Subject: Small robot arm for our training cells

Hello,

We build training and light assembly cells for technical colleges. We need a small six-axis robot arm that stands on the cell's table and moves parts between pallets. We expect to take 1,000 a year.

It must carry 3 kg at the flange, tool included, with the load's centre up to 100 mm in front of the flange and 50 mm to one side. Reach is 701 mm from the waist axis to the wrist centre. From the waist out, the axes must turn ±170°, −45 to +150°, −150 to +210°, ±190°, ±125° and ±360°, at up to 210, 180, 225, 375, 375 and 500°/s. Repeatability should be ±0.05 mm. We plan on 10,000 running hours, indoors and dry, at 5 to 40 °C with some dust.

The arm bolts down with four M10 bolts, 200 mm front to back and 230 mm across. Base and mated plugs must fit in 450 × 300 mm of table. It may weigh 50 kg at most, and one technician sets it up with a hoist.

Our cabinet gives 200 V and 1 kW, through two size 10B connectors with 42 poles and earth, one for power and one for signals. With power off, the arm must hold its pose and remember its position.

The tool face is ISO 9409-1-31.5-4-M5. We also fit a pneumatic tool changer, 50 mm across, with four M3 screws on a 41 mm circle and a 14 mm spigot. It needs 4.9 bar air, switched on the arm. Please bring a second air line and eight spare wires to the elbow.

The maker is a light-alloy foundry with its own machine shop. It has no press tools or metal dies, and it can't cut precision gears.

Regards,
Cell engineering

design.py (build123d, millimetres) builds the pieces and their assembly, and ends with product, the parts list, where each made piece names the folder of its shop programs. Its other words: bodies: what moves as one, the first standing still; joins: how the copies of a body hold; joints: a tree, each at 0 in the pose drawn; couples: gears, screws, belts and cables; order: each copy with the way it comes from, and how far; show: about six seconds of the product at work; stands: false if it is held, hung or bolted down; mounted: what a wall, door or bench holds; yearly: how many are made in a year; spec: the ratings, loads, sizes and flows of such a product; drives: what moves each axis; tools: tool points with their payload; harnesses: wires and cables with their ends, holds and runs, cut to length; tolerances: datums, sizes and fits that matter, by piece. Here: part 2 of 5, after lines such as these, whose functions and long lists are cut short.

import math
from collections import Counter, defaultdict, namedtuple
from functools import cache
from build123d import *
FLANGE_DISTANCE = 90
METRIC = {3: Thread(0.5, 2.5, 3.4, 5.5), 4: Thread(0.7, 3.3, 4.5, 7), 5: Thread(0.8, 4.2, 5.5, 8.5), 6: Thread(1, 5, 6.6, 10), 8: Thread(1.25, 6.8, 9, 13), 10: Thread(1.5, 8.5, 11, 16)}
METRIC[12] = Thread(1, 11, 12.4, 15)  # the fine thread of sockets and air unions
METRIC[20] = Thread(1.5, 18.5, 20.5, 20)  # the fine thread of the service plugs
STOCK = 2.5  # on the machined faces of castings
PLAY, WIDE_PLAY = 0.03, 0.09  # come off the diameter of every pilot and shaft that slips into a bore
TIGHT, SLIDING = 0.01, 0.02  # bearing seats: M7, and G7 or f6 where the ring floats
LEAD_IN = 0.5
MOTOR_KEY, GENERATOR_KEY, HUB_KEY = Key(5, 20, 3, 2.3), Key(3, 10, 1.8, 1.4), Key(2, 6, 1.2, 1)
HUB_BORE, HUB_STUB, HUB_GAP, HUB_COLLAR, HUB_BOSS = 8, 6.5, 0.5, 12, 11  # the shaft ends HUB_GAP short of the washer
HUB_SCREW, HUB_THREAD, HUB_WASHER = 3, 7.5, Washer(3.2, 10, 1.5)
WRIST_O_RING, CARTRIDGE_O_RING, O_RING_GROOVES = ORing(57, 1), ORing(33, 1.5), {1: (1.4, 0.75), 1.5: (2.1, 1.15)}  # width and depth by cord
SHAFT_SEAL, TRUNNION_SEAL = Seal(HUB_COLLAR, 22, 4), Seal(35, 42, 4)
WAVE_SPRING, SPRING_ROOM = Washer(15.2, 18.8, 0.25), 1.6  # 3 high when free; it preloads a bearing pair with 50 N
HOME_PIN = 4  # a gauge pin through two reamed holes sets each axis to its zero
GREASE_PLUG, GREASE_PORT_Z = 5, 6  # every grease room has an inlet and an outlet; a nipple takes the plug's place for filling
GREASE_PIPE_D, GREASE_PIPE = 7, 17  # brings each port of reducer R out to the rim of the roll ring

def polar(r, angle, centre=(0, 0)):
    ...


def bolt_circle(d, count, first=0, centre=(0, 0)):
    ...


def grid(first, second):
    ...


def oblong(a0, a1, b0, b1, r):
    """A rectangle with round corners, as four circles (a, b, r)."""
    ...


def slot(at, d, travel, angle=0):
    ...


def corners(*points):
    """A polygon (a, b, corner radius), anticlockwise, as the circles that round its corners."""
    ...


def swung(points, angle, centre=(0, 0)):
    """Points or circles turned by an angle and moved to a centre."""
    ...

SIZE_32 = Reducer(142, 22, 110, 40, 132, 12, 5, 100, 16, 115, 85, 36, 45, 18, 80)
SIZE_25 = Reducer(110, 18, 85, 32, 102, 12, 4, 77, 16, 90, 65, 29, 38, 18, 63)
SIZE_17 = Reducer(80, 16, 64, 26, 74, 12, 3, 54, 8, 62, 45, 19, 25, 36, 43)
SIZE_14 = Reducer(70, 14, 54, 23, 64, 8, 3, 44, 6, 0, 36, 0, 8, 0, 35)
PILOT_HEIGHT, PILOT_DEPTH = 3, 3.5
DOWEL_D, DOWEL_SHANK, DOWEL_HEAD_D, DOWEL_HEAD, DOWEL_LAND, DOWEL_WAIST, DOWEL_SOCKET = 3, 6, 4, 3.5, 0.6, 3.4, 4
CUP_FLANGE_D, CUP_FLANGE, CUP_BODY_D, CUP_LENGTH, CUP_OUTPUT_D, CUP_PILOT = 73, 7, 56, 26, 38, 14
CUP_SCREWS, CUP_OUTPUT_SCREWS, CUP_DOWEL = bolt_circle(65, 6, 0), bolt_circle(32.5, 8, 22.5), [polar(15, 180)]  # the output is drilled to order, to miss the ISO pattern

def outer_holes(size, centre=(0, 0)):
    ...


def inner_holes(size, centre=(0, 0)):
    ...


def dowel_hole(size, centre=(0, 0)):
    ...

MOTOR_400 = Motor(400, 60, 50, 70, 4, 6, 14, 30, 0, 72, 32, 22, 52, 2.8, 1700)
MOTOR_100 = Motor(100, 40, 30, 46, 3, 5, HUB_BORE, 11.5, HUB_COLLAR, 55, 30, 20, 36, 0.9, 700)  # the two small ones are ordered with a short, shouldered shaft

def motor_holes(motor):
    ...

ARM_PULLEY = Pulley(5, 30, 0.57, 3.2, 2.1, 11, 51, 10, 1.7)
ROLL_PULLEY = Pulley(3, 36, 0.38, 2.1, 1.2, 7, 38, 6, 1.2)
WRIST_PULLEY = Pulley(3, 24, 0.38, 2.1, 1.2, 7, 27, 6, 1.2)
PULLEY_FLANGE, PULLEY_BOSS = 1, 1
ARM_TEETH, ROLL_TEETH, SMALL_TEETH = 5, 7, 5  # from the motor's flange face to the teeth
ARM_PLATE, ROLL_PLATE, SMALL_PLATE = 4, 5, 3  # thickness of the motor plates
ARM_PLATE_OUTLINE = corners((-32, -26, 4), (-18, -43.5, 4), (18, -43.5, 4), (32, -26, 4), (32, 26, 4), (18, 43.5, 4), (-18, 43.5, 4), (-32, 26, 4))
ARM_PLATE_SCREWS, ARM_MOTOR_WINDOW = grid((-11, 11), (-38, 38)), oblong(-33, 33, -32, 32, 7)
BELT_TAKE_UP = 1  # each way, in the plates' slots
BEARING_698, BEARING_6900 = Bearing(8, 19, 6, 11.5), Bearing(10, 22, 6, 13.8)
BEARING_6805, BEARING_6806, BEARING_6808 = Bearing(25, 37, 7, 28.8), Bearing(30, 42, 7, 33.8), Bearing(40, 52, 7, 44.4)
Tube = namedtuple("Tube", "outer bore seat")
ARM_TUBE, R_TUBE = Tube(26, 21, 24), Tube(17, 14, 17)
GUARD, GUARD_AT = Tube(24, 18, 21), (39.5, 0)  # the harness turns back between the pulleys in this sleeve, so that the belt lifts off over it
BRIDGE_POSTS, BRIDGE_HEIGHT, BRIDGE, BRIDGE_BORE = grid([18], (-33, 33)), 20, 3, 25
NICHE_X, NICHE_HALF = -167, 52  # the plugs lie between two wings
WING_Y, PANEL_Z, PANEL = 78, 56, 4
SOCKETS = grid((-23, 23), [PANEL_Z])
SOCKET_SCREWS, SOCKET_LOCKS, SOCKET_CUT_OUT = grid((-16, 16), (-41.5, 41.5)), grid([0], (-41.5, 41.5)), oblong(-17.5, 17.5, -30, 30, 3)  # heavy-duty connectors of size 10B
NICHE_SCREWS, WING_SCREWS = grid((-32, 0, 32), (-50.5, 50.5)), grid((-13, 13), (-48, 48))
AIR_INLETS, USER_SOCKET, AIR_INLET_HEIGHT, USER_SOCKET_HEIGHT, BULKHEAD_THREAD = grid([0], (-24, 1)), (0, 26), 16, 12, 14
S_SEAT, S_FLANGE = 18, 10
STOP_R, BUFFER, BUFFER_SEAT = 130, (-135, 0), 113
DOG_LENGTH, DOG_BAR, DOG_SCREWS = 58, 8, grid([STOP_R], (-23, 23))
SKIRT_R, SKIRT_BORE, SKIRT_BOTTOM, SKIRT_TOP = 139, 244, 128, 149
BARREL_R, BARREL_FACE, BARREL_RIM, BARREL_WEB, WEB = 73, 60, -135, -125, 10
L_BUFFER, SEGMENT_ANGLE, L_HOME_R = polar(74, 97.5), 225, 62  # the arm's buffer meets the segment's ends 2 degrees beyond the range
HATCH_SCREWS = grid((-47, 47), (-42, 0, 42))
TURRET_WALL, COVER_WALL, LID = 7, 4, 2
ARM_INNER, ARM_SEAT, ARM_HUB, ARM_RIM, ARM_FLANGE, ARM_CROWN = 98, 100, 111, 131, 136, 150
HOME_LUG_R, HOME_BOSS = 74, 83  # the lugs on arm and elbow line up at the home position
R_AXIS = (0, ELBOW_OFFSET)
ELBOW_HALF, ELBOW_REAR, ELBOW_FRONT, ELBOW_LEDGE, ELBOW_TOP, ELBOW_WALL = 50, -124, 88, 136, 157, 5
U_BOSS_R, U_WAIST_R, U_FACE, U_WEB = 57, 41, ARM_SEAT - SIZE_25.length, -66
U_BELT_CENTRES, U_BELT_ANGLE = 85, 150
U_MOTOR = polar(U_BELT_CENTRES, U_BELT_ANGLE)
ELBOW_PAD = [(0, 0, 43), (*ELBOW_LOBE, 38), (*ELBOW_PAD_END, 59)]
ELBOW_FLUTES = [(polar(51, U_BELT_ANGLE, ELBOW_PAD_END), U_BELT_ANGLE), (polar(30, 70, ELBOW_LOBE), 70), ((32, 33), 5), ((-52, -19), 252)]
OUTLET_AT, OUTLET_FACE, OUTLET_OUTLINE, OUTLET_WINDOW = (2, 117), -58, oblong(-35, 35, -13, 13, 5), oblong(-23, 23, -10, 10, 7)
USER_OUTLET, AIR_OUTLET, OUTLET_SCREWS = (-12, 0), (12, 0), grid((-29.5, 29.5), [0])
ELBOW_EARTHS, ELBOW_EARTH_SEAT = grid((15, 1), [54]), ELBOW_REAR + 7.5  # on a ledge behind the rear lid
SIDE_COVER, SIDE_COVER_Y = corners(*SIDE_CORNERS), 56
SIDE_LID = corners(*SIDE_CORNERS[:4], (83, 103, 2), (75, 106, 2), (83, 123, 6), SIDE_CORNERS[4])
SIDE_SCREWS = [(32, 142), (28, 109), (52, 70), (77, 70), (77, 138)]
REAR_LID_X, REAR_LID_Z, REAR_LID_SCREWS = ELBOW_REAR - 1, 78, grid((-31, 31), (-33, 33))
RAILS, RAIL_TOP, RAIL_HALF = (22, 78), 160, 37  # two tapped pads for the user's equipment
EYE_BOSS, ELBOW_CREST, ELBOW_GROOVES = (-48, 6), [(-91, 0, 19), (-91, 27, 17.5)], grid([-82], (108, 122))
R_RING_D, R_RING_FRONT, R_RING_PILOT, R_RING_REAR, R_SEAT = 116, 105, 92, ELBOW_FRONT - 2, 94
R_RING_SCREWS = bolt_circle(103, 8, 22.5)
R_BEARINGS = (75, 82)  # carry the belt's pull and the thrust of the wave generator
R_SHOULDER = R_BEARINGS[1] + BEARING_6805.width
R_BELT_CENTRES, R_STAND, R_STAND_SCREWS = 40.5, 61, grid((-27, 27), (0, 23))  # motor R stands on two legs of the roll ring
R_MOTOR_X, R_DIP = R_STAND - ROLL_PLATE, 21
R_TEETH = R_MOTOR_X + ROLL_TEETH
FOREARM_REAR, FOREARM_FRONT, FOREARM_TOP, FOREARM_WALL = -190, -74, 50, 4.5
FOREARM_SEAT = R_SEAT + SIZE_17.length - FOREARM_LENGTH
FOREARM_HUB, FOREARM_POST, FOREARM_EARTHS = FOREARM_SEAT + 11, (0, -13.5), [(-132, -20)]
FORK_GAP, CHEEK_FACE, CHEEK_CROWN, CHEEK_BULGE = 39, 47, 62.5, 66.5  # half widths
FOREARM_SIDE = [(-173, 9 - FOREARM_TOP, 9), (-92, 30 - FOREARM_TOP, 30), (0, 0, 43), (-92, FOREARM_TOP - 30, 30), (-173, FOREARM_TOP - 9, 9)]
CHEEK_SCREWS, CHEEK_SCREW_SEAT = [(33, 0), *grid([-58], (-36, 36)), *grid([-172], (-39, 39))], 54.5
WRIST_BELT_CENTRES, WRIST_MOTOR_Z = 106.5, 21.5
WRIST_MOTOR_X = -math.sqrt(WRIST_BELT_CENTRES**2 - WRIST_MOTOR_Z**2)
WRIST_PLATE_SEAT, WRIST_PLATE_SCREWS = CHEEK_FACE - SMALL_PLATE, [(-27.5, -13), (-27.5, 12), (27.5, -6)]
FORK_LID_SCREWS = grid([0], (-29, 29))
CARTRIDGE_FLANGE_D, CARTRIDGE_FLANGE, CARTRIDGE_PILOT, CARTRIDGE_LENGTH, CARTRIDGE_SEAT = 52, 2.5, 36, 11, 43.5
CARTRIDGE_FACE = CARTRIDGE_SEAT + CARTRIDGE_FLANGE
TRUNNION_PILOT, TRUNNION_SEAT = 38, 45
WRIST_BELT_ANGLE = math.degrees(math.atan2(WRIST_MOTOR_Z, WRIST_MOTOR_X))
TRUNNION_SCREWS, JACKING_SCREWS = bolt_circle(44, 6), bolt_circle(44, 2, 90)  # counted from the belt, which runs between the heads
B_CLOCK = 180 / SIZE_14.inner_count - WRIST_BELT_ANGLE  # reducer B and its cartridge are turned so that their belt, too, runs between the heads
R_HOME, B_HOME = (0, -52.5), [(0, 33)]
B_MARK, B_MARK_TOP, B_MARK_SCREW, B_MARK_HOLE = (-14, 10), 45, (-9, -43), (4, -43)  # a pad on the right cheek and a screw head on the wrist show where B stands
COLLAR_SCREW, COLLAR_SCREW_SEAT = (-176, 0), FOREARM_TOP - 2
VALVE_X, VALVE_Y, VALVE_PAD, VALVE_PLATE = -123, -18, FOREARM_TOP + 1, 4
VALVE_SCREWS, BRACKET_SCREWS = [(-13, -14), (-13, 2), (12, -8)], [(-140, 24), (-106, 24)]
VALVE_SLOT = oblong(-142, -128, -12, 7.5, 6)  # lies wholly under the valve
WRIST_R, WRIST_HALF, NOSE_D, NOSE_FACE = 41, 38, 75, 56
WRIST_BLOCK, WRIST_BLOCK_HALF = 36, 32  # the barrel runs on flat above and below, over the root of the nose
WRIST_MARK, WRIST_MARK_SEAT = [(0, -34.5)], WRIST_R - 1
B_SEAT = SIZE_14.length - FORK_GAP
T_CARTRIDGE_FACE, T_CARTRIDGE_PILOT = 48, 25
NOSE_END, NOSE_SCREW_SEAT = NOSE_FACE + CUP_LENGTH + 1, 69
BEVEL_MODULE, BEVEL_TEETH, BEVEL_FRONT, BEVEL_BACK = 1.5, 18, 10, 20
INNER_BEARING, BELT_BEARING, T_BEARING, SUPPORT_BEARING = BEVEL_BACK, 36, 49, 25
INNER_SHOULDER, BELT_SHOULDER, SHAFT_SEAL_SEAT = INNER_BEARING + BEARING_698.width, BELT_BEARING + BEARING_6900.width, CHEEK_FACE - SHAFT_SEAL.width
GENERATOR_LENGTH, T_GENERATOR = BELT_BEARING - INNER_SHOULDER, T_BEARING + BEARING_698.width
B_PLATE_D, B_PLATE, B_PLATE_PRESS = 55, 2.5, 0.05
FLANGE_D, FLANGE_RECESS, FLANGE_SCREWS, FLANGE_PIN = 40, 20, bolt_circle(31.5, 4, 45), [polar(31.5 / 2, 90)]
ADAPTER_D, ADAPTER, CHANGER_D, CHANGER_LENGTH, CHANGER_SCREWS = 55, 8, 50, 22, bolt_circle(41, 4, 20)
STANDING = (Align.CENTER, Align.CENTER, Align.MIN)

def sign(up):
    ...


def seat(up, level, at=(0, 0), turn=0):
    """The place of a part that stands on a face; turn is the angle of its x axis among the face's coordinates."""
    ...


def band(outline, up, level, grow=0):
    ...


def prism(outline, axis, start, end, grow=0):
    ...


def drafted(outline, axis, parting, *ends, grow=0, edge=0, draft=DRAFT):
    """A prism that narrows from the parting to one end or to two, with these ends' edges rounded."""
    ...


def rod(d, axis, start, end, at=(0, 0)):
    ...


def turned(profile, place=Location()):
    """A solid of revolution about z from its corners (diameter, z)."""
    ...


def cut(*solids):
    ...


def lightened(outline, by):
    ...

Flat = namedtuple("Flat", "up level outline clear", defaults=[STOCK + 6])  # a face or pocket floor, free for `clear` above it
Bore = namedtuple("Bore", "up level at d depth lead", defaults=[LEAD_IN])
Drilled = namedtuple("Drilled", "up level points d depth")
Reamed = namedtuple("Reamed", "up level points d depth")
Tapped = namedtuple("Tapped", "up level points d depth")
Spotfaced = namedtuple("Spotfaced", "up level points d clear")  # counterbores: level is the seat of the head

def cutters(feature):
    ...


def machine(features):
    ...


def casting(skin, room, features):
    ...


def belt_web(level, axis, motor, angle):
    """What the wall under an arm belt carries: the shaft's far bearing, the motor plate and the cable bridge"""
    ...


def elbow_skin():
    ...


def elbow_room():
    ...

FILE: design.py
ELBOW_CUTS = {
    "belt face": Flat("-Y", U_WEB, lightened(ELBOW_PAD, -5)),
    **belt_web(U_WEB, (0, 0), U_MOTOR, U_BELT_ANGLE),
    "outlet face": Flat("-Y", OUTLET_FACE, swung(lightened(OUTLET_OUTLINE, -3.5), 0, OUTLET_AT)),
    "outlet window": Flat("-Y", OUTLET_FACE + 13, swung(OUTLET_WINDOW, 0, OUTLET_AT), 13),
    "outlet plate threads": Tapped("-Y", OUTLET_FACE, swung(OUTLET_SCREWS, 0, OUTLET_AT), 4, 11),
    "cover threads": Tapped("-Y", U_WEB, [at for at, _ in ELBOW_FLUTES], 4, 8.5),
    "reducer seat": Flat("+Y", U_FACE, [(0, 0, U_BOSS_R + 1)], 14),
    "reducer pilot": Bore("+Y", U_FACE, (0, 0), SIZE_25.pilot, 15),
    "reducer threads": Tapped("+Y", U_FACE, outer_holes(SIZE_25), 4, 8.5),
    "home pin hole": Reamed("+Y", U_FACE + 12, [(0, HOME_LUG_R)], HOME_PIN, 6),
    "side cover face": Flat("+Y", SIDE_COVER_Y, lightened(SIDE_COVER, -9)),
    "side cover threads": Tapped("+Y", SIDE_COVER_Y, SIDE_SCREWS, 4, 7.5),
    "front face": Flat("+X", ELBOW_FRONT, [(*R_AXIS, R_RING_D / 2 + 4)]),
    "ring pilot": Bore("+X", ELBOW_FRONT, R_AXIS, R_RING_PILOT, 13),
    "ring threads": Tapped("+X", ELBOW_FRONT, swung(R_RING_SCREWS, 0, R_AXIS), 4, 7.5),
    "rear face": Flat("-X", REAR_LID_X, oblong(-80, 80, 0, REAR_LID_Z + 50, 5)),
    "rear threads": Tapped("-X", REAR_LID_X, swung(REAR_LID_SCREWS, 0, (0, REAR_LID_Z)), 4, 9),
    "earth seat": Flat("-X", ELBOW_EARTH_SEAT, oblong(-14, 23, ELBOW_EARTHS[0][1] - 7, ELBOW_EARTHS[0][1] + 15, 5.5), 5),
    "earth threads": Tapped("-X", ELBOW_EARTH_SEAT, ELBOW_EARTHS, 4, 10),
    "pads": Flat("+Z", RAIL_TOP, oblong(-70, 100, -50, 50, 5)),
    "pad threads": Tapped("+Z", RAIL_TOP, [*grid(RAILS, (-30, 30)), EYE_BOSS], 4, 5),
}


def make_elbow_housing():
    return casting(elbow_skin(), elbow_room(), ELBOW_CUTS)


# ---------------------------------------------------------------- forearm
def fork_gap(stock):
    """Between the cheeks; it slopes back above and below, where the wrist's nose swings in."""
    root = corners((FOREARM_FRONT + stock, 36 - stock, 6), (FOREARM_FRONT + stock, stock - 36, 6), (FOREARM_FRONT - 22, -66, 3), (70, -66, 3), (70, 66, 3), (FOREARM_FRONT - 22, 66, 3))
    return prism(root, "Y", stock - FORK_GAP, FORK_GAP - stock)


@cache
def forearm_skin():
    with BuildPart() as skin:
        add(drafted(FOREARM_SIDE, "Y", 0, -CHEEK_FACE - STOCK, CHEEK_FACE + STOCK))
        collar = turned([(0, FOREARM_REAR - 9), (106, FOREARM_REAR - 9), (106, -181), (92, -176), (0, -176)], seat("+X", 0, (0, 0), 90))
        add(collar & drafted(oblong(FOREARM_REAR - STOCK - 1, -160, -70, 70, 5), "Y", 0, -60, 60))
        add(drafted(oblong(-150, -96, 40, VALVE_PAD + 2, 4), "Y", 0, -33, 33, edge=2))
        add(drafted(oblong(*B_MARK, 30, B_MARK_TOP + STOCK, 3), "Y", 0, -CHEEK_FACE - STOCK))
    return skin.part


@cache
def forearm_room():
    top, front = FOREARM_TOP - FOREARM_WALL, FOREARM_FRONT - 7
    with BuildPart() as room:
        add(drafted(corners((FOREARM_HUB + 2, -top, 5), (front - 8, -top, 5), (front, 11 - top, 5), (front, top - 11, 5), (front - 8, top, 5), (FOREARM_HUB + 2, top, 5)), "Y", 0, -FORK_GAP, FORK_GAP))
        add(prism(oblong(WRIST_MOTOR_X - 22.5, WRIST_MOTOR_X + 22.5, -43, 43, 4), "Y", -56, 56))
        add(prism(oblong(FOREARM_HUB + 4, WRIST_MOTOR_X - 33, -33, 33, 7), "Y", -56, 56))
        add(rod(SIZE_17.spline - 3, "X", FOREARM_REAR - 9, FOREARM_SEAT - 2))
        add(rod(62, "X", front - 5, FOREARM_FRONT + 8))
        cut(*[prism(slot((y, z * 1.15), 9, 4.35, 90), "X", front, FOREARM_FRONT + 8) for y, z in FORK_LID_SCREWS])
        add(fork_gap(1.5))
    return room.part


def cheek(up, pilot, flange_seat):
    """The left cheek carries the upper motor (T), the right one the lower (B)."""
    side = sign(up)
    pocket = [(x, side * z, r) for x, z, r in oblong(WRIST_MOTOR_X - 35, WRIST_MOTOR_X + 35, 0.5, 42.5, 5.5)][::side]
    return {
        f"cheek face {up}": Flat(up, side * CHEEK_FACE, oblong(-182.5, 56, -62, 62, 9)),
        f"plate pocket {up}": Flat(up, side * WRIST_PLATE_SEAT, pocket, 3),
        f"hub face {up}": Flat(up, -side, oblong(FOREARM_HUB, WRIST_MOTOR_X - 36, -35, 35, 6.5), CHEEK_FACE + 1),
        f"flange seat {up}": Bore(up, side * CHEEK_FACE, (0, 0), CARTRIDGE_FLANGE_D + 1, CHEEK_FACE - flange_seat, 0),
        f"cartridge pilot {up}": Bore(up, side * flange_seat, (0, 0), pilot, flange_seat - FORK_GAP + STOCK),
        f"plate threads {up}": Tapped(up, side * WRIST_PLATE_SEAT, [(WRIST_MOTOR_X + x, side * (WRIST_MOTOR_Z + z)) for x, z in WRIST_PLATE_SCREWS], 3, 7),
        f"cover threads {up}": Tapped(up, side * CHEEK_FACE, CHEEK_SCREWS, 3, 9),
    }


FOREARM_CUTS = {
    **cheek("+Y", TRUNNION_PILOT, TRUNNION_SEAT),
    "trunnion threads": Tapped("+Y", TRUNNION_SEAT, swung(TRUNNION_SCREWS, WRIST_BELT_ANGLE), 3, 9),
    "home pin hole": Reamed("+Y", CHEEK_FACE, B_HOME, HOME_PIN, 10),
    "earth thread": Tapped("+Y", CHEEK_FACE, FOREARM_EARTHS, 4, 10),
    **cheek("-Y", CARTRIDGE_PILOT, CARTRIDGE_SEAT),
    "reducer B screw holes": Drilled("-Y", -CARTRIDGE_SEAT, swung(inner_holes(SIZE_14), B_CLOCK), METRIC[3].clear, 7),
    "rear face": Flat("-X", FOREARM_REAR, [(0, 0, 60)]),
    "screw head recess": Bore("-X", FOREARM_REAR, (0, 0), SIZE_17.outer + 4, 5),
    "reducer seat": Bore("-X", FOREARM_REAR + 5, (0, 0), SIZE_17.spline + 2, FOREARM_SEAT - FOREARM_REAR - 5, 0),
    "reducer pilot": Bore("-X", FOREARM_SEAT, (0, 0), SIZE_17.out_pilot, PILOT_DEPTH),
    "tube seat": Bore("-X", FOREARM_SEAT + PILOT_DEPTH, (0, 0), R_TUBE.seat, 11),
    "reducer screw holes": Drilled("-X", FOREARM_SEAT, inner_holes(SIZE_17), METRIC[3].clear, 15),
    "reducer dowel hole": Reamed("-X", FOREARM_SEAT, dowel_hole(SIZE_17), DOWEL_D, DOWEL_SHANK),
    "post thread": Tapped("-X", FOREARM_SEAT + PILOT_DEPTH, [FOREARM_POST], 4, 12),
    "key notch": Flat("-X", FOREARM_REAR + 22, [(*R_HOME, 5), (0, R_HOME[1] - 9, 5)], 22),  # turned over each screw of the roll ring; it also takes the shank of the home pin
    "fork": Flat("+X", FOREARM_FRONT, oblong(-FORK_GAP, FORK_GAP, -64, 64, 11), 120),
    "lid threads": Tapped("+X", FOREARM_FRONT, FORK_LID_SCREWS, 3, 8.5),
    "valve pad": Flat("+Z", VALVE_PAD, oblong(-162, -84, -46, 46, 10)),
    "valve slot": Flat("+Z", VALVE_PAD - 7, VALVE_SLOT, 7),
    "bracket threads": Tapped("+Z", VALVE_PAD, BRACKET_SCREWS, 4, 8),
    "collar screw seat": Spotfaced("+Z", COLLAR_SCREW_SEAT, [COLLAR_SCREW], 12, 6),
    "collar screw thread": Tapped("+Z", COLLAR_SCREW_SEAT, [COLLAR_SCREW], 5, 7.5),
    "mark pad": Flat("+Z", B_MARK_TOP, oblong(B_MARK[0] - 4, B_MARK[1] + 4, -CHEEK_FACE - 4, 4 - FORK_GAP, 5.5)),
    "mark thread": Tapped("+Z", B_MARK_TOP, [B_MARK_SCREW], 3, 6),
    "mark hole": Drilled("+Z", B_MARK_TOP, [B_MARK_HOLE], 3, 4),
}


def make_forearm():
    return casting(forearm_skin(), forearm_room(), FOREARM_CUTS)


def cheek_shell(wall):
    """The cover's side view, cut to its top view: it swells over the motors."""
    top = corners((-200, 30, 5), (60, 30, 5), (60, CHEEK_CROWN, 5), (-60, CHEEK_CROWN, 20), (-72, CHEEK_BULGE, 20), (-200, CHEEK_BULGE, 5))
    shell = (drafted(FOREARM_SIDE, "Y", CHEEK_FACE - 2 - wall / 8, CHEEK_BULGE + 3, grow=-1 - wall, draft=3) & prism(top, "Z", -60, 60, -wall)).solid()
    crown = [face for face in shell.faces() if face.normal_at().Y > 0.7]
    return shell.fillet(6 - wall, [edge for edge in shell.edges() if sum(edge in face.edges() for face in crown) == 1])


@cache
def cheek_cover_room():
    with BuildPart() as room:
        add(cheek_shell(COVER_WALL))
        for x, z in CHEEK_SCREWS:
            outward = math.degrees(math.atan2(z, {33: 1, -58: 0, -172: -39}[x]))
            cut(drafted([(x, z, 8), (*polar(7, outward, (x, z)), 10)], "Y", CHEEK_FACE - 3, CHEEK_BULGE, draft=-3))
    return room.part


CHEEK_COVER_CUTS = {
    "rim": Flat("-Y", CHEEK_FACE, lightened(FOREARM_SIDE, -5)),
    "screw holes": Drilled("-Y", CHEEK_FACE, CHEEK_SCREWS, METRIC[3].clear, 9),
    "screw seats": Spotfaced("+Y", CHEEK_SCREW_SEAT, CHEEK_SCREWS, 10, 12),
}


def make_cheek_cover():
    return casting(cheek_shell(0), cheek_cover_room(), CHEEK_COVER_CUTS)


# ---------------------------------------------------------------- wrist body
@cache
def wrist_skin():
    with BuildPart() as skin:
        add(drafted([(0, 0, WRIST_R)], "Y", 0, -WRIST_HALF - STOCK, WRIST_HALF + STOCK))
        add(drafted(oblong(-3, WRIST_BLOCK, -WRIST_R, WRIST_R, 4), "Y", 0, -WRIST_BLOCK_HALF, WRIST_BLOCK_HALF, grow=-0.2, edge=2))
        add(turned([(0, 0), (NOSE_D, 0), (NOSE_D, NOSE_FACE + STOCK), (0, NOSE_FACE + STOCK + 1.5)], seat("+X", 0, (0, 0), 90)))
    return skin.part


@cache
def wrist_room():
    with BuildPart() as room:
        add(turned([(0, -48), (65, -48), (65, B_SEAT - STOCK), (50, B_SEAT - STOCK), (50, -8), (62, 2), (62, 17), (56, 22), (32, 22), (32, 48), (0, 48)], seat("+Y", 0, (0, 0), 180)))
        add(rod(CUP_BODY_D - 2 * STOCK, "X", T_CARTRIDGE_FACE, NOSE_FACE + 10))
    return room.part


# Reducer B and the mitre gears share one grease room, shut by three lip seals and two O-rings; reducer T has its own.
# The gear room's outlet lies on the T axis, and lets the key in to the screw of the gear
WRIST_PORTS = {
    "gear grease inlet": Tapped("-Z", -WRIST_R, [(0, 12)], GREASE_PLUG, 12),
    "gear grease outlet": Tapped("-X", -WRIST_R, [(0, 0)], GREASE_PLUG, 14.5),
    "reducer T grease inlet": Tapped("-Z", -NOSE_D / 2, [(T_CARTRIDGE_FACE + 2.5, 0)], GREASE_PLUG, 12),
    "reducer T grease outlet": Tapped("+Z", NOSE_D / 2, [(T_CARTRIDGE_FACE + 2.5, 0)], GREASE_PLUG, 12),
}
WRIST_CUTS = {
    **WRIST_PORTS,
    "mark seat": Spotfaced("+Z", WRIST_MARK_SEAT, WRIST_MARK, 6, 2),
    "mark thread": Tapped("+Z", WRIST_MARK_SEAT, WRIST_MARK, 3, 6.5),
    "right face": Flat("-Y", -WRIST_HALF, [(0, 0, WRIST_R + 4)]),
    "reducer B seat": Bore("-Y", -WRIST_HALF, (0, 0), SIZE_14.outer, WRIST_HALF + B_SEAT),
    "bearing plate seat": Bore("-Y", B_SEAT, (0, 0), B_PLATE_D, B_PLATE, 0.3),
    "reducer B threads": Tapped("-Y", B_SEAT, outer_holes(SIZE_14), 3, 7),
    "left face": Flat("+Y", WRIST_HALF, [(0, 0, WRIST_R + 4)]),
    "support bearing seat": Bore("+Y", WRIST_HALF, (0, 0), BEARING_6806.outer - TIGHT, WRIST_HALF - SUPPORT_BEARING),
    "home pin hole": Reamed("+Y", WRIST_HALF, B_HOME, HOME_PIN, 5),
    "gear passage": Bore("-Y", SUPPORT_BEARING - 4, (0, 0), 38, 5, 0),
    "nose face": Flat("+X", NOSE_FACE, [(0, 0, NOSE_D / 2 + 4)]),
    "reducer T pilot": Bore("+X", NOSE_FACE, (0, 0), CUP_BODY_D, NOSE_FACE - T_CARTRIDGE_FACE + CARTRIDGE_FLANGE, 0.3),
    "cartridge pilot": Bore("+X", T_CARTRIDGE_FACE - CARTRIDGE_FLANGE, (0, 0), T_CARTRIDGE_PILOT, T_CARTRIDGE_FACE - CARTRIDGE_FLANGE - INNER_BEARING),
    "cartridge threads": Tapped("+X", T_CARTRIDGE_FACE - CARTRIDGE_FLANGE, inner_holes(SIZE_14), 3, 6.5),
    "reducer T threads": Tapped("+X", NOSE_FACE, CUP_SCREWS, 4, 8.5),
}


def make_wrist_body():
    return casting(wrist_skin(), wrist_room(), WRIST_CUTS)


# ================================================================ turned pieces
Turning = namedtuple("Turning", "outside inside", defaults=[()])  # each a list of (diameter, z) with z rising
CrossThread = namedtuple("CrossThread", "d z outside bore")  # along x, for a set screw


def stepped(start, *steps, chamfer=LEAD_IN, bore=False):
    """Steps of (diameter, z at which it ends), with a chamfer on each corner that stands out."""
    way, points = -1 if bore else 1, []
    for k, (d, end) in enumerate(steps):
        drops = [way * (d - steps[n][0]) / 2 if 0 <= n < len(steps) else math.inf for n in (k - 1, k + 1)]
        first, last = (min(chamfer, max(drop, 0) / 2) for drop in drops)
        points += [(d - way * 2 * first, start), (d, start + first), (d, end - last), (d - way * 2 * last, end)]
        start = end
    return list(dict.fromkeys(points))


def bored(start, *steps, chamfer=0.3):
    return stepped(start, *steps, chamfer=chamfer, bore=True)


def revolved(turning):
    (_, low), (_, high) = turning.outside[0], turning.outside[-1]
    return turned([*turning.outside, *reversed(turning.inside or [(0, low), (0, high)])])


def keyway(key, bore, start, end):
    """In a hub, toward +x."""
    with Locations((0, 0, start)):
        Box(bore / 2 + key.way, key.side, end - start, align=(Align.MIN, Align.CENTER, Align.MIN), mode=Mode.SUBTRACT)


def keyseat(key, shaft, z, runs_out=0):
    """P9, toward +x: the key is tapped in. At a shaft's end the seat runs out that way, and the end washer shuts it."""
    outline = slot((0, z + runs_out), key.side - 2 * TIGHT, (key.length - key.side) / 2 + abs(runs_out), 90)
    return Flat("+X", shaft / 2 - key.sunk, outline, key.sunk + 0.1)


def turned_piece(turning, features=None):
    with BuildPart() as piece:
        add(revolved(turning))
        machine(features or {})
    return piece.part


# Between reducer S and the turret's column
S_MOTOR_SEAT = S_FLANGE + PILOT_HEIGHT
S_SHAFT_END = MOTOR_400.shaft_length - S_MOTOR_SEAT
S_END_SCREW_SEAT = S_SHAFT_END + 8
S_MOTOR_FLANGE = Turning(stepped(0, (SIZE_32.outer, S_FLANGE), (112 - WIDE_PLAY, S_MOTOR_SEAT)), bored(0, (SIZE_32.pilot, PILOT_DEPTH), (MOTOR_400.pilot, S_MOTOR_SEAT)))
S_MOTOR_FLANGE_CUTS = {
    "screw holes": Drilled("+Z", S_FLANGE, outer_holes(SIZE_32), METRIC[5].clear, S_FLANGE + 1),
    "motor threads": Tapped("+Z", S_MOTOR_SEAT, motor_holes(MOTOR_400), 4, 11),
}


def make_s_motor_flange():
    return turned_piece(S_MOTOR_FLANGE, S_MOTOR_FLANGE_CUTS)


# Light hollow shafts that lengthen the wave generators of L and U out to the belts; z = 0 is the socket's mouth.
# Two screws draw the slit socket shut on the generator, whose key stands in the slit; the pulley is bolted to the far end face
InputShaft = namedtuple("InputShaft", "turning waist features")
SOCKET_MOUTH, SOCKET_DEPTH, SLIT, SLIT_DEPTH = PILOT_HEIGHT + 1, 14, 3.2, 30
SHAFT_BORE, SHAFT_WAIST, SHAFT_SHOULDER, CLAMP_SCREW_SEAT = 29, 35, 42, 6
PULLEY_SPIGOT, PULLEY_SCREWS = ARM_TEETH - PULLEY_FLANGE, bolt_circle(34.5, 6)


def input_shaft(size, face, web):
    cup, wall = SOCKET_DEPTH + 4, face - SOCKET_MOUTH - web
    shoulder, clamps = wall - BEARING_6808.width, grid((-size.shaft / 2 - 4, size.shaft / 2 + 4), [SOCKET_DEPTH / 2])
    outside = stepped(0, (size.shaft + 19, cup), (SHAFT_SHOULDER, shoulder), (BEARING_6808.bore, wall), (BEARING_6808.bore - 2 * PLAY, wall + PULLEY_SPIGOT), chamfer=0.3)
    waist = [(SHAFT_SHOULDER, cup + 1.5), (SHAFT_WAIST, cup + 5), (SHAFT_WAIST, shoulder - 13), (SHAFT_SHOULDER, shoulder - 3)]
    features = {
        **{f"clamp screw seat {k + 1}": Flat("+Y", CLAMP_SCREW_SEAT, [(1.6 * x, z, 4), (x, z, 4)], 20) for k, (x, z) in enumerate(clamps)},
        "clamp screw holes": Drilled("+Y", CLAMP_SCREW_SEAT, clamps, METRIC[4].clear, CLAMP_SCREW_SEAT),
        "clamp threads": Tapped("+Y", 0, clamps, 4, 11.5),
        "pulley threads": Tapped("+Z", wall + PULLEY_SPIGOT, PULLEY_SCREWS, 3, 9),
    }
    return InputShaft(Turning(outside, bored(0, (size.shaft, SOCKET_DEPTH), (SHAFT_BORE, wall + PULLEY_SPIGOT))), waist, features)


L_SHAFT, U_SHAFT = input_shaft(SIZE_32, BARREL_FACE, BARREL_WEB), input_shaft(SIZE_25, U_FACE, U_WEB)


def hollow_shaft(shaft):
    with BuildPart() as piece:
        add(revolved(shaft.turning))
        cut(turned(shaft.waist))
        machine(shaft.features)
        Box(100, SLIT, SLIT_DEPTH, align=STANDING, mode=Mode.SUBTRACT)
    return piece.part


def make_l_input_shaft():
    return hollow_shaft(L_SHAFT)


def make_u_input_shaft():
    return hollow_shaft(U_SHAFT)


# They keep the wires off the fast shafts. Those of L and U are pushed through the arm's hub until their barb springs out behind,
# and their far end turns in the cable bridge; that of R is short, of metal with an acetal bush in each mouth, and pressed in up to its collar
BARB, BARB_NECK, BARB_TIP, JOURNAL = 0.3, 7.7, 10, 7


def guide_tube(web):
    tube, length = ARM_TUBE, ARM_SEAT + PILOT_DEPTH - web + BRIDGE_HEIGHT + BRIDGE + 2
    journal, neck, barb = BRIDGE_BORE - 0.2, tube.seat + 0.1, tube.seat + 2 * BARB
    far_end = [(journal - 1, -length), (journal, LEAD_IN - length), (journal, JOURNAL - length), (tube.outer, JOURNAL - length)]
    outside = [*far_end, (tube.outer, 0), (neck, 0), (neck, BARB_NECK), (barb, BARB_NECK), (barb, BARB_NECK + 0.5), (tube.seat - 2 * BARB, BARB_TIP)]
    return Turning(outside, bored(-length, (tube.bore, BARB_TIP), chamfer=0.6))


L_GUIDE, U_GUIDE = guide_tube(BARREL_WEB), guide_tube(U_WEB)
R_GUIDE_END = -(SIZE_17.length + PILOT_DEPTH + SIZE_17.shaft_out + 3)
R_BUSH, BUSH_SEAT, BUSH_LIP = Tube(16.6, 13, 15), 4, 2
R_GUIDE = Turning(
    stepped(R_GUIDE_END, (R_TUBE.outer, -1), (20, 0), (R_TUBE.seat + 0.04, BARB_TIP), chamfer=0.3),
    bored(R_GUIDE_END, (R_BUSH.seat, R_GUIDE_END + BUSH_SEAT + 0.5), (R_TUBE.bore, BARB_TIP - BUSH_SEAT - 0.5), (R_BUSH.seat, BARB_TIP), chamfer=0.2),
)
GUIDE_BUSH = Turning(stepped(-BUSH_SEAT, (R_BUSH.seat + 0.1, 0), (R_BUSH.outer, BUSH_LIP), chamfer=0.2), bored(-BUSH_SEAT, (R_BUSH.bore, BUSH_LIP), chamfer=0.5))


def make_l_guide_tube():
    return turned_piece(L_GUIDE)


def make_u_guide_tube():
    return turned_piece(U_GUIDE)


def make_r_guide_tube():
    return turned_piece(R_GUIDE)


def make_guide_bush():
    return turned_piece(GUIDE_BUSH)


# Pulleys: teeth from z = 0 up, one flange below. The two of a stage face opposite ways, which keeps the belt on
Wheel = namedtuple("Wheel", "pulley turning thread features key bore", defaults=[None, {}, None, 0])


def tip_diameter(pulley):
    return round(pulley.pitch * pulley.teeth / math.pi - 2 * pulley.rise, 2)


def pulley_blank(pulley, hub, hub_length, *bores):
    """The hub lies below the flange; bores are (diameter, z at which it ends)."""
    low = -PULLEY_FLANGE - hub_length
    return Turning(stepped(low, (hub, -PULLEY_FLANGE), (pulley.flange, 0), (tip_diameter(pulley), pulley.width), chamfer=0.3), bored(low, *bores))


def small_wheel(pulley, boss):
    """The recess in its toothed end takes the end screw, or the shoulder of a wrist motor."""
    floor = HUB_STUB + HUB_GAP - PULLEY_FLANGE - PULLEY_BOSS
    return Wheel(pulley, pulley_blank(pulley, boss, PULLEY_BOSS, (HUB_BORE, floor), (HUB_COLLAR + 1, pulley.width)), key=HUB_KEY, bore=HUB_BORE)


MOTOR_HUB_D, MOTOR_HUB = 30, MOTOR_400.shaft_length - ARM_TEETH - ARM_PULLEY.width - PULLEY_FLANGE
ARM_SHAFT_WHEEL = Wheel(
    ARM_PULLEY,
    pulley_blank(ARM_PULLEY, 44, PULLEY_SPIGOT - 0.1, (BEARING_6808.bore, -PULLEY_FLANGE), (SHAFT_BORE, ARM_PULLEY.width)),
    features={"screw holes": Drilled("+Z", ARM_PULLEY.width, PULLEY_SCREWS, METRIC[3].clear, ARM_PULLEY.width + PULLEY_FLANGE + 0.5)},
)
ARM_MOTOR_WHEEL = Wheel(
    ARM_PULLEY,
    pulley_blank(ARM_PULLEY, MOTOR_HUB_D, MOTOR_HUB, (MOTOR_400.shaft, ARM_PULLEY.width)),
    CrossThread(4, -6, MOTOR_HUB_D, MOTOR_400.shaft),
    key=MOTOR_KEY,
    bore=MOTOR_400.shaft,
)
ROLL_MOTOR_WHEEL, WRIST_WHEEL = small_wheel(ROLL_PULLEY, 20), small_wheel(WRIST_PULLEY, 12.5)

# A lock nut clamps this one, and by its hub both inner rings, against the shoulder of wave generator R.
ROLL_HUB_END = R_TEETH + ROLL_PULLEY.width - R_BEARINGS[0]
ROLL_SHAFT_BLANK = Turning(
    stepped(ROLL_HUB_END, (BEARING_6805.split, ROLL_HUB_END + 1), (32, -PULLEY_FLANGE), (ROLL_PULLEY.flange, 0), (tip_diameter(ROLL_PULLEY), ROLL_PULLEY.width), chamfer=0.3),
    bored(ROLL_HUB_END, (SIZE_17.shaft, ROLL_PULLEY.width)),
)
ROLL_SHAFT_WHEEL = Wheel(ROLL_PULLEY, ROLL_SHAFT_BLANK, key=HUB_KEY, bore=SIZE_17.shaft)


def pulley_groove(pulley):
    root = tip_diameter(pulley) / 2 - pulley.depth + pulley.groove / 2
    return swung([(root, 0, pulley.groove / 2), (root + 3, 0, pulley.groove / 2 + 0.3)], 180 / pulley.teeth)


def toothed(wheel):
    with BuildPart() as piece:
        add(revolved(wheel.turning))
        with PolarLocations(0, wheel.pulley.teeth):
            cut(prism(pulley_groove(wheel.pulley), "Z", 0, wheel.pulley.width))
        machine(wheel.features)
        if wheel.key:
            keyway(wheel.key, wheel.bore, wheel.turning.outside[0][1], wheel.pulley.width)
        if wheel.thread:
            cut(rod(wheel.thread.d, "X", 0, wheel.thread.outside / 2 + 0.5, (0, wheel.thread.z)))
    return piece.part


def make_arm_shaft_pulley():
    return toothed(ARM_SHAFT_WHEEL)


def make_arm_motor_pulley():
    return toothed(ARM_MOTOR_WHEEL)


def make_roll_shaft_pulley():
    return toothed(ROLL_SHAFT_WHEEL)


def make_roll_motor_pulley():
    return toothed(ROLL_MOTOR_WHEEL)


def make_wrist_pulley():
    return toothed(WRIST_WHEEL)


# The ring that closes the elbow housing carries the whole R drive; z is the housing's x.
# Its rear boss is trimmed to pass the housing's mouth and slotted for the belt, which leaves two solid legs for the motor and its heat
R_HUB, R_STAND_D, R_BELT_WAY = R_BEARINGS[0] - 1.5, 84, 21
ROLL_RING = Turning(
    stepped(R_STAND, (R_STAND_D, R_RING_REAR), (R_RING_PILOT - PLAY, ELBOW_FRONT), (R_RING_D - 3, R_RING_FRONT - 7), (R_RING_D, R_RING_FRONT)),
    bored(R_STAND, (34, R_BEARINGS[0]), (BEARING_6805.outer - TIGHT, R_SEAT - PILOT_DEPTH), (SIZE_17.pilot, R_SEAT), (SIZE_17.outer + 1, R_RING_FRONT)),
)
R_STAND_TRIM = [(0, R_DIP - 1, R_STAND_D / 2 + 0.5)]
R_RING_SCREW_SEAT = R_RING_FRONT - 3
ROLL_RING_CUTS = {
    "screw seats": Spotfaced("+Z", R_RING_SCREW_SEAT, R_RING_SCREWS, 8, 3),
    "screw holes": Drilled("+Z", R_RING_SCREW_SEAT, R_RING_SCREWS, METRIC[4].clear, 15),
    "reducer threads": Tapped("+Z", R_SEAT, outer_holes(SIZE_17), 3, 9.5),
    "belt way": Flat("-Z", R_HUB, oblong(-R_BELT_WAY, R_BELT_WAY, -34, 52, 9), R_HUB - R_STAND),
    "motor plate threads": Tapped("-Z", R_STAND, R_STAND_SCREWS, 4, 10),
    "home pin hole": Reamed("+Z", R_RING_FRONT, [R_HOME], HOME_PIN, 6),
    **{f"way for grease pipe {up}": Drilled(up, sign(up) * R_RING_D / 2, [(0, R_SEAT + GREASE_PORT_Z)], GREASE_PIPE_D + 0.5, 19) for up in ("+X", "-X")},
}
# Holds the outer rings down on their shoulder, from the cover of reducer R; faced to leave 0 to 0.05 of end play
R_KEEPER_END = R_SEAT - PILOT_HEIGHT
ROLL_KEEPER = Turning(stepped(R_SHOULDER, (BEARING_6805.outer - WIDE_PLAY, R_KEEPER_END), chamfer=0.2), bored(R_SHOULDER, (33, R_KEEPER_END), chamfer=0.2))


def make_roll_ring():
    with BuildPart() as ring:
        add(revolved(ROLL_RING))
        cut(rod(R_RING_PILOT, "Z", R_STAND, R_RING_REAR) - prism(R_STAND_TRIM, "Z", R_STAND, R_RING_REAR))
        machine(ROLL_RING_CUTS)
    return ring.part


def make_roll_bearing_keeper():
    return turned_piece(ROLL_KEEPER)


# The bearing housings of the wrist; z is the distance from the wrist centre. Each shaft has one bearing on a shoulder and one that floats on a wave spring.
# Shaft B straddles its wave generator, between the cartridge in the cheek and a plate under the reducer
SPRING_SHOULDER, CARTRIDGE_END = 15, CARTRIDGE_FACE - CARTRIDGE_LENGTH
CARTRIDGE = Turning(
    stepped(CARTRIDGE_END, (CARTRIDGE_PILOT - PLAY, CARTRIDGE_SEAT), (CARTRIDGE_FLANGE_D, CARTRIDGE_FACE), (28, CHEEK_FACE), chamfer=0.4),
    bored(CARTRIDGE_END, (BEARING_6900.outer - TIGHT, BELT_SHOULDER), (19, SHAFT_SEAL_SEAT), (SHAFT_SEAL.outer, CHEEK_FACE)),
)
CARTRIDGE_GROOVE = [(CARTRIDGE_PILOT - 2 * O_RING_GROOVES[CARTRIDGE_O_RING.cord][1], CARTRIDGE_END + z) for z in (1.2, 3.3)]
B_BEARING_PLATE = Turning(
    stepped(-B_SEAT - B_PLATE, (B_PLATE_D + B_PLATE_PRESS, -B_SEAT), (SIZE_14.cup - 2, INNER_SHOULDER), chamfer=0.3),
    bored(-B_SEAT - B_PLATE, (30, -B_SEAT - 0.5), (SPRING_SHOULDER, INNER_BEARING - SPRING_ROOM), (BEARING_698.outer + SLIDING, INNER_SHOULDER)),
)
T_CARTRIDGE = Turning(
    stepped(INNER_BEARING, (T_CARTRIDGE_PILOT - PLAY, T_CARTRIDGE_FACE - CARTRIDGE_FLANGE), (CARTRIDGE_FLANGE_D, T_CARTRIDGE_FACE), (26, T_GENERATOR)),
    bored(INNER_BEARING, (BEARING_698.outer - TIGHT, INNER_SHOULDER), (SPRING_SHOULDER, T_BEARING - SPRING_ROOM), (BEARING_698.outer + SLIDING, T_GENERATOR)),
)
# It slides through the wrist's lip seal and support bearing with its gear on.
TRUNNION_STEPS = [(28, SUPPORT_BEARING - 1), (BEARING_6806.bore - SLIDING, SUPPORT_BEARING + BEARING_6806.width + 0.5), (TRUNNION_SEAL.bore, FORK_GAP)]
TRUNNION = Turning(
    stepped(INNER_BEARING, *TRUNNION_STEPS, (TRUNNION_PILOT - PLAY, TRUNNION_SEAT), (CARTRIDGE_FLANGE_D, CHEEK_FACE), chamfer=0.6),
    bored(INNER_BEARING, (BEARING_698.outer + SLIDING, INNER_SHOULDER + SPRING_ROOM), (SPRING_SHOULDER, BELT_BEARING), (BEARING_6900.outer - TIGHT, CHEEK_FACE)),
)
CARTRIDGE_CUTS = {"screw holes": Drilled("+Z", CARTRIDGE_FACE, inner_holes(SIZE_14), METRIC[3].clear, CARTRIDGE_FLANGE + 0.5)}
T_CARTRIDGE_CUTS = {"screw holes": CARTRIDGE_CUTS["screw holes"]._replace(level=T_CARTRIDGE_FACE)}
B_BEARING_PLATE_CUTS = {"grease holes": Drilled("+Z", INNER_SHOULDER, bolt_circle(26, 4, 45), 3, 11)}
TRUNNION_CUTS = {
    "screw holes": Drilled("+Z", CHEEK_FACE, TRUNNION_SCREWS, METRIC[3].clear, CHEEK_FACE - TRUNNION_SEAT + 0.5),
    "jacking threads": Tapped("+Z", CHEEK_FACE, JACKING_SCREWS, 3, CHEEK_FACE - TRUNNION_SEAT + 1),
}


def make_bearing_cartridge():
    with BuildPart() as cartridge:
        add(revolved(CARTRIDGE))
        cut(turned([*CARTRIDGE_GROOVE, *[(CARTRIDGE_PILOT, z) for _, z in reversed(CARTRIDGE_GROOVE)]]))
        machine(CARTRIDGE_CUTS)
    return cartridge.part


def make_b_bearing_plate():
    return turned_piece(B_BEARING_PLATE, B_BEARING_PLATE_CUTS)


def make_t_cartridge():
    return turned_piece(T_CARTRIDGE, T_CARTRIDGE_CUTS)


def make_wrist_trunnion():
    return turned_piece(TRUNNION, TRUNNION_CUTS)


# The three shafts of the wrist; z is the distance from the wrist centre. The lip seals run on the collars, which keep the bar's hard, ground skin
WristShaft = namedtuple("WristShaft", "turning keys features")
WRIST_TEETH = WRIST_PLATE_SEAT + SMALL_TEETH
PULLEY_SHOULDER = WRIST_TEETH - PULLEY_FLANGE - PULLEY_BOSS
BELT_END = [(BEARING_6900.bore, BELT_SHOULDER), (HUB_COLLAR, PULLEY_SHOULDER), (HUB_BORE, PULLEY_SHOULDER + HUB_STUB)]


def wrist_shaft(start, *steps, inner_key=None):
    """Tapped at both ends, with a key at each, unless the inner one is given another place."""
    end = steps[-1][1]
    keys = inner_key or start + HUB_KEY.length / 2, end - HUB_KEY.length / 2
    features = {
        "inner keyseat": keyseat(HUB_KEY, HUB_BORE, keys[0], 0 if inner_key else -1),
        "outer keyseat": keyseat(HUB_KEY, HUB_BORE, keys[1], 1),
        "inner end thread": Tapped("-Z", start, [(0, 0)], HUB_SCREW, HUB_THREAD),
        "outer end thread": Tapped("+Z", end, [(0, 0)], HUB_SCREW, HUB_THREAD),
    }
    return WristShaft(Turning(stepped(start, *steps, chamfer=0.3)), keys, features)


B_SHAFT = wrist_shaft(INNER_BEARING + HUB_GAP, (HUB_BORE, BELT_BEARING + HUB_GAP), *BELT_END, inner_key=INNER_SHOULDER + GENERATOR_LENGTH / 2)
CROSS_SHAFT = wrist_shaft(BEVEL_FRONT + HUB_GAP, (HUB_BORE, INNER_SHOULDER), *BELT_END)
T_SHAFT = wrist_shaft(BEVEL_FRONT + HUB_GAP, (HUB_BORE, INNER_SHOULDER), (HUB_BOSS, T_BEARING), (HUB_BORE, T_GENERATOR + GENERATOR_LENGTH - HUB_GAP))


def make_b_input_shaft():
    return turned_piece(B_SHAFT.turning, B_SHAFT.features)


def make_t_cross_shaft():
    return turned_piece(CROSS_SHAFT.turning, CROSS_SHAFT.features)


def make_t_input_shaft():
    return turned_piece(T_SHAFT.turning, T_SHAFT.features)


# The fluted cap over reducer T, the tool flange and the changer's adapter; z is the distance from the wrist centre.
NOSE_CAP_SEAT, FLANGE_SEAT, ADAPTER_FACE = NOSE_FACE + CUP_FLANGE, NOSE_FACE + CUP_LENGTH, FLANGE_DISTANCE + ADAPTER
NOSE_CAP = Turning(stepped(NOSE_CAP_SEAT, (NOSE_D + 2, NOSE_END), chamfer=1), bored(NOSE_CAP_SEAT, (CUP_BODY_D, NOSE_END - 1.5), (FLANGE_D + 2, NOSE_END)))
NOSE_CAP_CUTS = {
    **{f"flute {k + 1}": Flat("+Z", NOSE_SCREW_SEAT, swung([(32.5, 0, 3.7), (41, 0, 3.7)], 60 * k), NOSE_END - NOSE_SCREW_SEAT) for k in range(len(CUP_SCREWS))},
    "screw holes": Drilled("+Z", NOSE_SCREW_SEAT, CUP_SCREWS, METRIC[4].clear, NOSE_SCREW_SEAT - NOSE_CAP_SEAT + 0.5),
    "home pin hole": Reamed("+Z", NOSE_END, [(0, -33)], HOME_PIN, 8),  # the pin's flag drops into the flange's notch
}
TOOL_FLANGE = Turning(stepped(FLANGE_SEAT - 2, (CUP_PILOT - PLAY, FLANGE_SEAT), (FLANGE_D - PLAY, FLANGE_DISTANCE), chamfer=0.3), bored(FLANGE_SEAT - 2, (10, FLANGE_DISTANCE - 6), (FLANGE_RECESS, FLANGE_DISTANCE)))
FLANGE_SCREW_SEAT, ADAPTER_SCREW_SEAT = FLANGE_DISTANCE - 3.5, ADAPTER_FACE - 5.5
TOOL_FLANGE_CUTS = {
    "screw seats": Spotfaced("+Z", FLANGE_SCREW_SEAT, CUP_OUTPUT_SCREWS, 6, 3.5),
    "home notch": Flat("+Z", FLANGE_DISTANCE - 2.5, slot((0, -FLANGE_D / 2 - 1), HOME_PIN, 1.5, 90), 2.5),
    "screw holes": Drilled("+Z", FLANGE_SCREW_SEAT, CUP_OUTPUT_SCREWS, METRIC[3].clear, 5),
    "dowel hole": Reamed("+Z", FLANGE_DISTANCE, CUP_DOWEL, DOWEL_D, 9),
    "tool threads": Tapped("+Z", FLANGE_DISTANCE, FLANGE_SCREWS, 5, 10),
    "pin hole": Reamed("+Z", FLANGE_DISTANCE, FLANGE_PIN, 5, 9),
}
CHANGER_ADAPTER = Turning(stepped(FLANGE_DISTANCE - 3, (FLANGE_RECESS - PLAY, FLANGE_DISTANCE), (ADAPTER_D, ADAPTER_FACE)), bored(FLANGE_DISTANCE - 3, (CUP_PILOT, ADAPTER_FACE)))
CHANGER_ADAPTER_CUTS = {
    "screw seats": Spotfaced("+Z", ADAPTER_SCREW_SEAT, FLANGE_SCREWS, 9, 5.5),
    "screw holes": Drilled("+Z", ADAPTER_SCREW_SEAT, FLANGE_SCREWS, METRIC[5].clear, 3),
    "changer threads": Tapped("+Z", ADAPTER_FACE, CHANGER_SCREWS, 3, ADAPTER + 1.5),
    "pin hole": Reamed("+Z", ADAPTER_FACE, FLANGE_PIN, 5, ADAPTER + 1),
}


def make_nose_cap():
    return turned_piece(NOSE_CAP, NOSE_CAP_CUTS)


def make_tool_flange():
    return turned_piece(TOOL_FLANGE, TOOL_FLANGE_CUTS)


def make_changer_adapter():
    return turned_piece(CHANGER_ADAPTER, CHANGER_ADAPTER_CUTS)


# ================================================================ flat and milled pieces
Plate = namedtuple("Plate", "thickness outline windows holes", defaults=[(), ()])  # the laser cuts the windows; the holes are drilled


def clearance(d, points):
    return [[(*at, METRIC[d].clear / 2)] for at in points]


BOARD_SIZE, BOARD_AT, BOARD_HOLES, BOARD_LIFT = (28, 42), (0, 17), [(-9.5, -16.5), (9.5, 16.5)], 8
BATTERY_AT, BATTERY_D, BATTERY_LENGTH = (0, -24), 14.5, 25
WING_OUTLINE = oblong(-23, 23, -54, 54, 4)
CONNECTOR_PLATE = Plate(
    PANEL,
    oblong(2 - NICHE_HALF, NICHE_HALF - 2, -55.5, 55.5, 4),
    [swung(SOCKET_CUT_OUT, 0, (y, 0)) for y, _ in SOCKETS],
    [Drilled("+Z", PANEL, NICHE_SCREWS, METRIC[4].clear, PANEL + 2), Tapped("+Z", PANEL, [p for y, _ in SOCKETS for p in swung(SOCKET_SCREWS, 0, (y, 0))], 4, PANEL + 2)],
)
AIR_PLATE = Plate(PANEL, WING_OUTLINE, clearance(4, WING_SCREWS) + clearance(12, [*AIR_INLETS, USER_SOCKET]))
BATTERY_PLATE = Plate(PANEL, WING_OUTLINE, clearance(4, WING_SCREWS), [Tapped("+Z", PANEL, [BATTERY_AT], 3, PANEL + 1.5), Drilled("+Z", PANEL, swung(BOARD_HOLES, 0, BOARD_AT), 4.2, PANEL + 2)])
TURRET_HATCH = Plate(LID, oblong(-53, 53, -48, 48, 6), clearance(4, HATCH_SCREWS))
ELBOW_SIDE_COVER = Plate(LID, SIDE_LID, clearance(4, SIDE_SCREWS))
ELBOW_REAR_LID = Plate(LID, oblong(-37, 37, -39, 39, 5), clearance(4, REAR_LID_SCREWS))
OUTLET_PLATE = Plate(LID, OUTLET_OUTLINE, clearance(4, OUTLET_SCREWS) + clearance(12, [USER_OUTLET, AIR_OUTLET]))
FORK_LID = Plate(1.5, oblong(-36, 36, -33.5, 33.5, 5), clearance(3, FORK_LID_SCREWS))
ARM_MOTOR_PLATE = Plate(
    ARM_PLATE,
    ARM_PLATE_OUTLINE,
    [[(0, 0, MOTOR_400.pilot / 2 + 0.15)], *[slot(at, METRIC[4].clear, BELT_TAKE_UP) for at in ARM_PLATE_SCREWS]],
    [Tapped("+Z", ARM_PLATE, motor_holes(MOTOR_400), 4, ARM_PLATE + 2)],
)
ROLL_PLATE_SCREWS = swung(R_STAND_SCREWS, 0, (0, -R_BELT_CENTRES))
SMALL_MOTOR_SEAT, SMALL_MOTOR_THREADS = [(0, 0, MOTOR_100.pilot / 2 + 0.15)], [Tapped("+Z", SMALL_PLATE, motor_holes(MOTOR_100), 3, SMALL_PLATE + 1.5)]
ROLL_PLATE_SIDE = [(14, -19.5, 6), (20, -27, 6), (20, -48, 3), (33, -48, 4), (37, -12, 10), (21, 20.5, 5)]
ROLL_MOTOR_PLATE = Plate(
    ROLL_PLATE,
    corners(*ROLL_PLATE_SIDE, *[(-x, y, r) for x, y, r in reversed(ROLL_PLATE_SIDE)]),
    [SMALL_MOTOR_SEAT, *[slot(at, METRIC[4].clear, BELT_TAKE_UP, 90) for at in ROLL_PLATE_SCREWS]],
    [Tapped("+Z", ROLL_PLATE, motor_holes(MOTOR_100), 3, ROLL_PLATE + 1.5)],
)
WRIST_MOTOR_PLATE = Plate(SMALL_PLATE, oblong(-33.5, 33.5, -20.5, 20.5, 5.5), [SMALL_MOTOR_SEAT, *[slot(at, METRIC[3].clear, BELT_TAKE_UP) for at in WRIST_PLATE_SCREWS]], SMALL_MOTOR_THREADS)
VALVE_BRACKET = Plate(VALVE_PLATE, oblong(-148, -98, -48, 31, 3), [VALVE_SLOT, *clearance(4, BRACKET_SCREWS)], [Tapped("+Z", VALVE_PLATE, swung(VALVE_SCREWS, 0, (VALVE_X, VALVE_Y)), 3, VALVE_PLATE + 1.5)])
# Stands on two spacers over the shaft's pulley: it carries the far end of the guide tube, holds the guard down and shields the loop of wires
CABLE_BRIDGE = Plate(
    BRIDGE,
    [(0, 0, 26), (*BRIDGE_POSTS[0], 6), (*GUARD_AT, 15), (*BRIDGE_POSTS[1], 6)],
    [[(0, 0, BRIDGE_BORE / 2 - 0.4)], [(*GUARD_AT, GUARD.seat / 2 + 0.2)], *clearance(4, BRIDGE_POSTS)],
    [Bore("+Z", BRIDGE, (0, 0), BRIDGE_BORE, BRIDGE + 0.5, 0.3)],
)


def make_plate(plate):
    with BuildPart() as piece:
        with BuildSketch():
            add(Face(band(plate.outline, "+Z", 0)))
            add([Face(band(window, "+Z", 0)) for window in plate.windows], mode=Mode.SUBTRACT)
        extrude(amount=plate.thickness)
        for holes in plate.holes:
            cut(*cutters(holes))
    return piece.part


# Lines the hole in the wall and passes the pulleys; the harness is tied to its grooved tongue, beyond the bridge
GUARD_TIE = BRIDGE_HEIGHT + BRIDGE + 3.5
GUARD_END, GUARD_GROOVE = GUARD_TIE + 3.5, [(GUARD.seat - 0.8, GUARD_TIE - 2), (GUARD.seat - 0.8, GUARD_TIE + 2)]
CABLE_GUARD = Turning(stepped(-WEB - 1, (GUARD.seat + 0.1, 0), (GUARD.outer, BRIDGE_HEIGHT), (GUARD.seat, GUARD_END), chamfer=0.3), bored(-WEB - 1, (GUARD.bore, GUARD_END), chamfer=0.6))
GUARD_TONGUE = GUARD_TIE - 2.5  # from here on, the half toward +x is cut away


def make_cable_guard():
    with BuildPart() as guard:
        add(revolved(CABLE_GUARD))
        cut(turned([*GUARD_GROOVE, *[(GUARD.outer, z) for _, z in reversed(GUARD_GROOVE)]]))
        with Locations((0, 0, GUARD_TONGUE)):
            Box(GUARD.outer, GUARD.outer, GUARD_END - GUARD_TONGUE, align=(Align.MIN, Align.CENTER, Align.MIN), mode=Mode.SUBTRACT)
    return guard.part


# Let into the skirt's rim, whose slot takes the blow; its nose meets the buffer on the base just beyond each end of the S range.
DOG_SCREW_SEAT, DOG_BACK, DOG_NOSE, DOG_HEIGHT = DOG_BAR - 1, 123, 12, 22
DOG_CORNER = (DOG_LENGTH - WIDE_PLAY) / 2 - 1
DOG_OUTLINE = [(DOG_BACK + 1, -DOG_CORNER, 1), (SKIRT_R - 3.8, -DOG_CORNER, 1), (0, 0, SKIRT_R), (SKIRT_R - 3.8, DOG_CORNER, 1), (DOG_BACK + 1, DOG_CORNER, 1)]
DOG_CUTS = {
    "screw seats": Spotfaced("+Z", DOG_SCREW_SEAT, DOG_SCREWS, 10.5, DOG_BAR - DOG_SCREW_SEAT),
    "screw holes": Drilled("+Z", DOG_SCREW_SEAT, DOG_SCREWS, METRIC[6].clear, DOG_SCREW_SEAT + 0.5),
}


def make_stop_dog():
    with BuildPart() as dog:
        add(prism(DOG_OUTLINE, "Z", 0, DOG_HEIGHT))
        with Locations([(STOP_R, side * (DOG_NOSE + DOG_LENGTH) / 2, DOG_BAR) for side in (-1, 1)]):
            Box(DOG_LENGTH, DOG_LENGTH, DOG_HEIGHT, align=STANDING, mode=Mode.SUBTRACT)
        machine(DOG_CUTS)
    return dog.part


# Fills the arc that L doesn't use, on the ring of its reducer and under five of that ring's screws
SEGMENT_RADII, SEGMENT_HALF, SEGMENT_HEIGHT, SEGMENT_SCREW_SEAT = (57, 78), 68, 14, 8
SEGMENT_SCREWS = [polar(SIZE_32.outer_circle / 2, k * 360 / SIZE_32.outer_count) for k in range(-2, 3)]
SEGMENT_CUTS = {
    "screw seats": Spotfaced("+Z", SEGMENT_SCREW_SEAT, SEGMENT_SCREWS, 9.5, SEGMENT_HEIGHT - SEGMENT_SCREW_SEAT),
    "screw holes": Drilled("+Z", SEGMENT_SCREW_SEAT, SEGMENT_SCREWS, METRIC[5].clear, SEGMENT_SCREW_SEAT + 0.5),
    "home pin hole": Reamed("+Z", SEGMENT_HEIGHT, [polar(L_HOME_R, SEGMENT_ANGLE - 270)], HOME_PIN, 8),
}


def segment_outline():
    inner, outer = SEGMENT_RADII
    first, last = (swung([(inner + 2.1, -2 * side, 2), (outer - 1.9, -2 * side, 2)], side * SEGMENT_HALF) for side in (-1, 1))
    return [first[1], (0, 0, outer), last[1], last[0], (0, 0, -inner), first[0]]


def make_stop_segment():
    with BuildPart() as segment:
        add(prism(segment_outline(), "Z", 0, SEGMENT_HEIGHT))
        machine(SEGMENT_CUTS)
    return segment.part


BACKUP_BOARD = Plate(1.6, oblong(-BOARD_SIZE[0] / 2, BOARD_SIZE[0] / 2, -BOARD_SIZE[1] / 2, BOARD_SIZE[1] / 2, 1), [[(*at, 1.6)] for at in BOARD_HOLES])
BOARD_SOCKETS = {"J1": (-1.5, -16.5), "J2": (8, -16.5), "J3": (0, 7)}  # battery, spare battery, encoders


# ================================================================ bought pieces
def race(size, gap):
    """The vee of the crossed roller bearing, with z rising."""
    d, middle, half = size.spline + gap, size.ring / 2 + 1, size.ring / 6
    return [(d, middle - half), (d + 2 * half, middle), (d, middle + half)]


def grease_port(size):
    """Inlet and outlet lie in the outer ring; their passages lie inside the unit, and end on the two sides of the teeth."""
    return Drilled("+X", size.outer / 2, [(0, GREASE_PORT_Z)], GREASE_PLUG, GREASE_PLUG + 1)


def o_ring_groove(ring):
    """In the face z = 0."""
    middle, (width, depth) = ring.bore + ring.cord, O_RING_GROOVES[ring.cord]
    cut(turned([(middle - width, 0), (middle + width, 0), (middle + width, depth), (middle - width, depth)]))
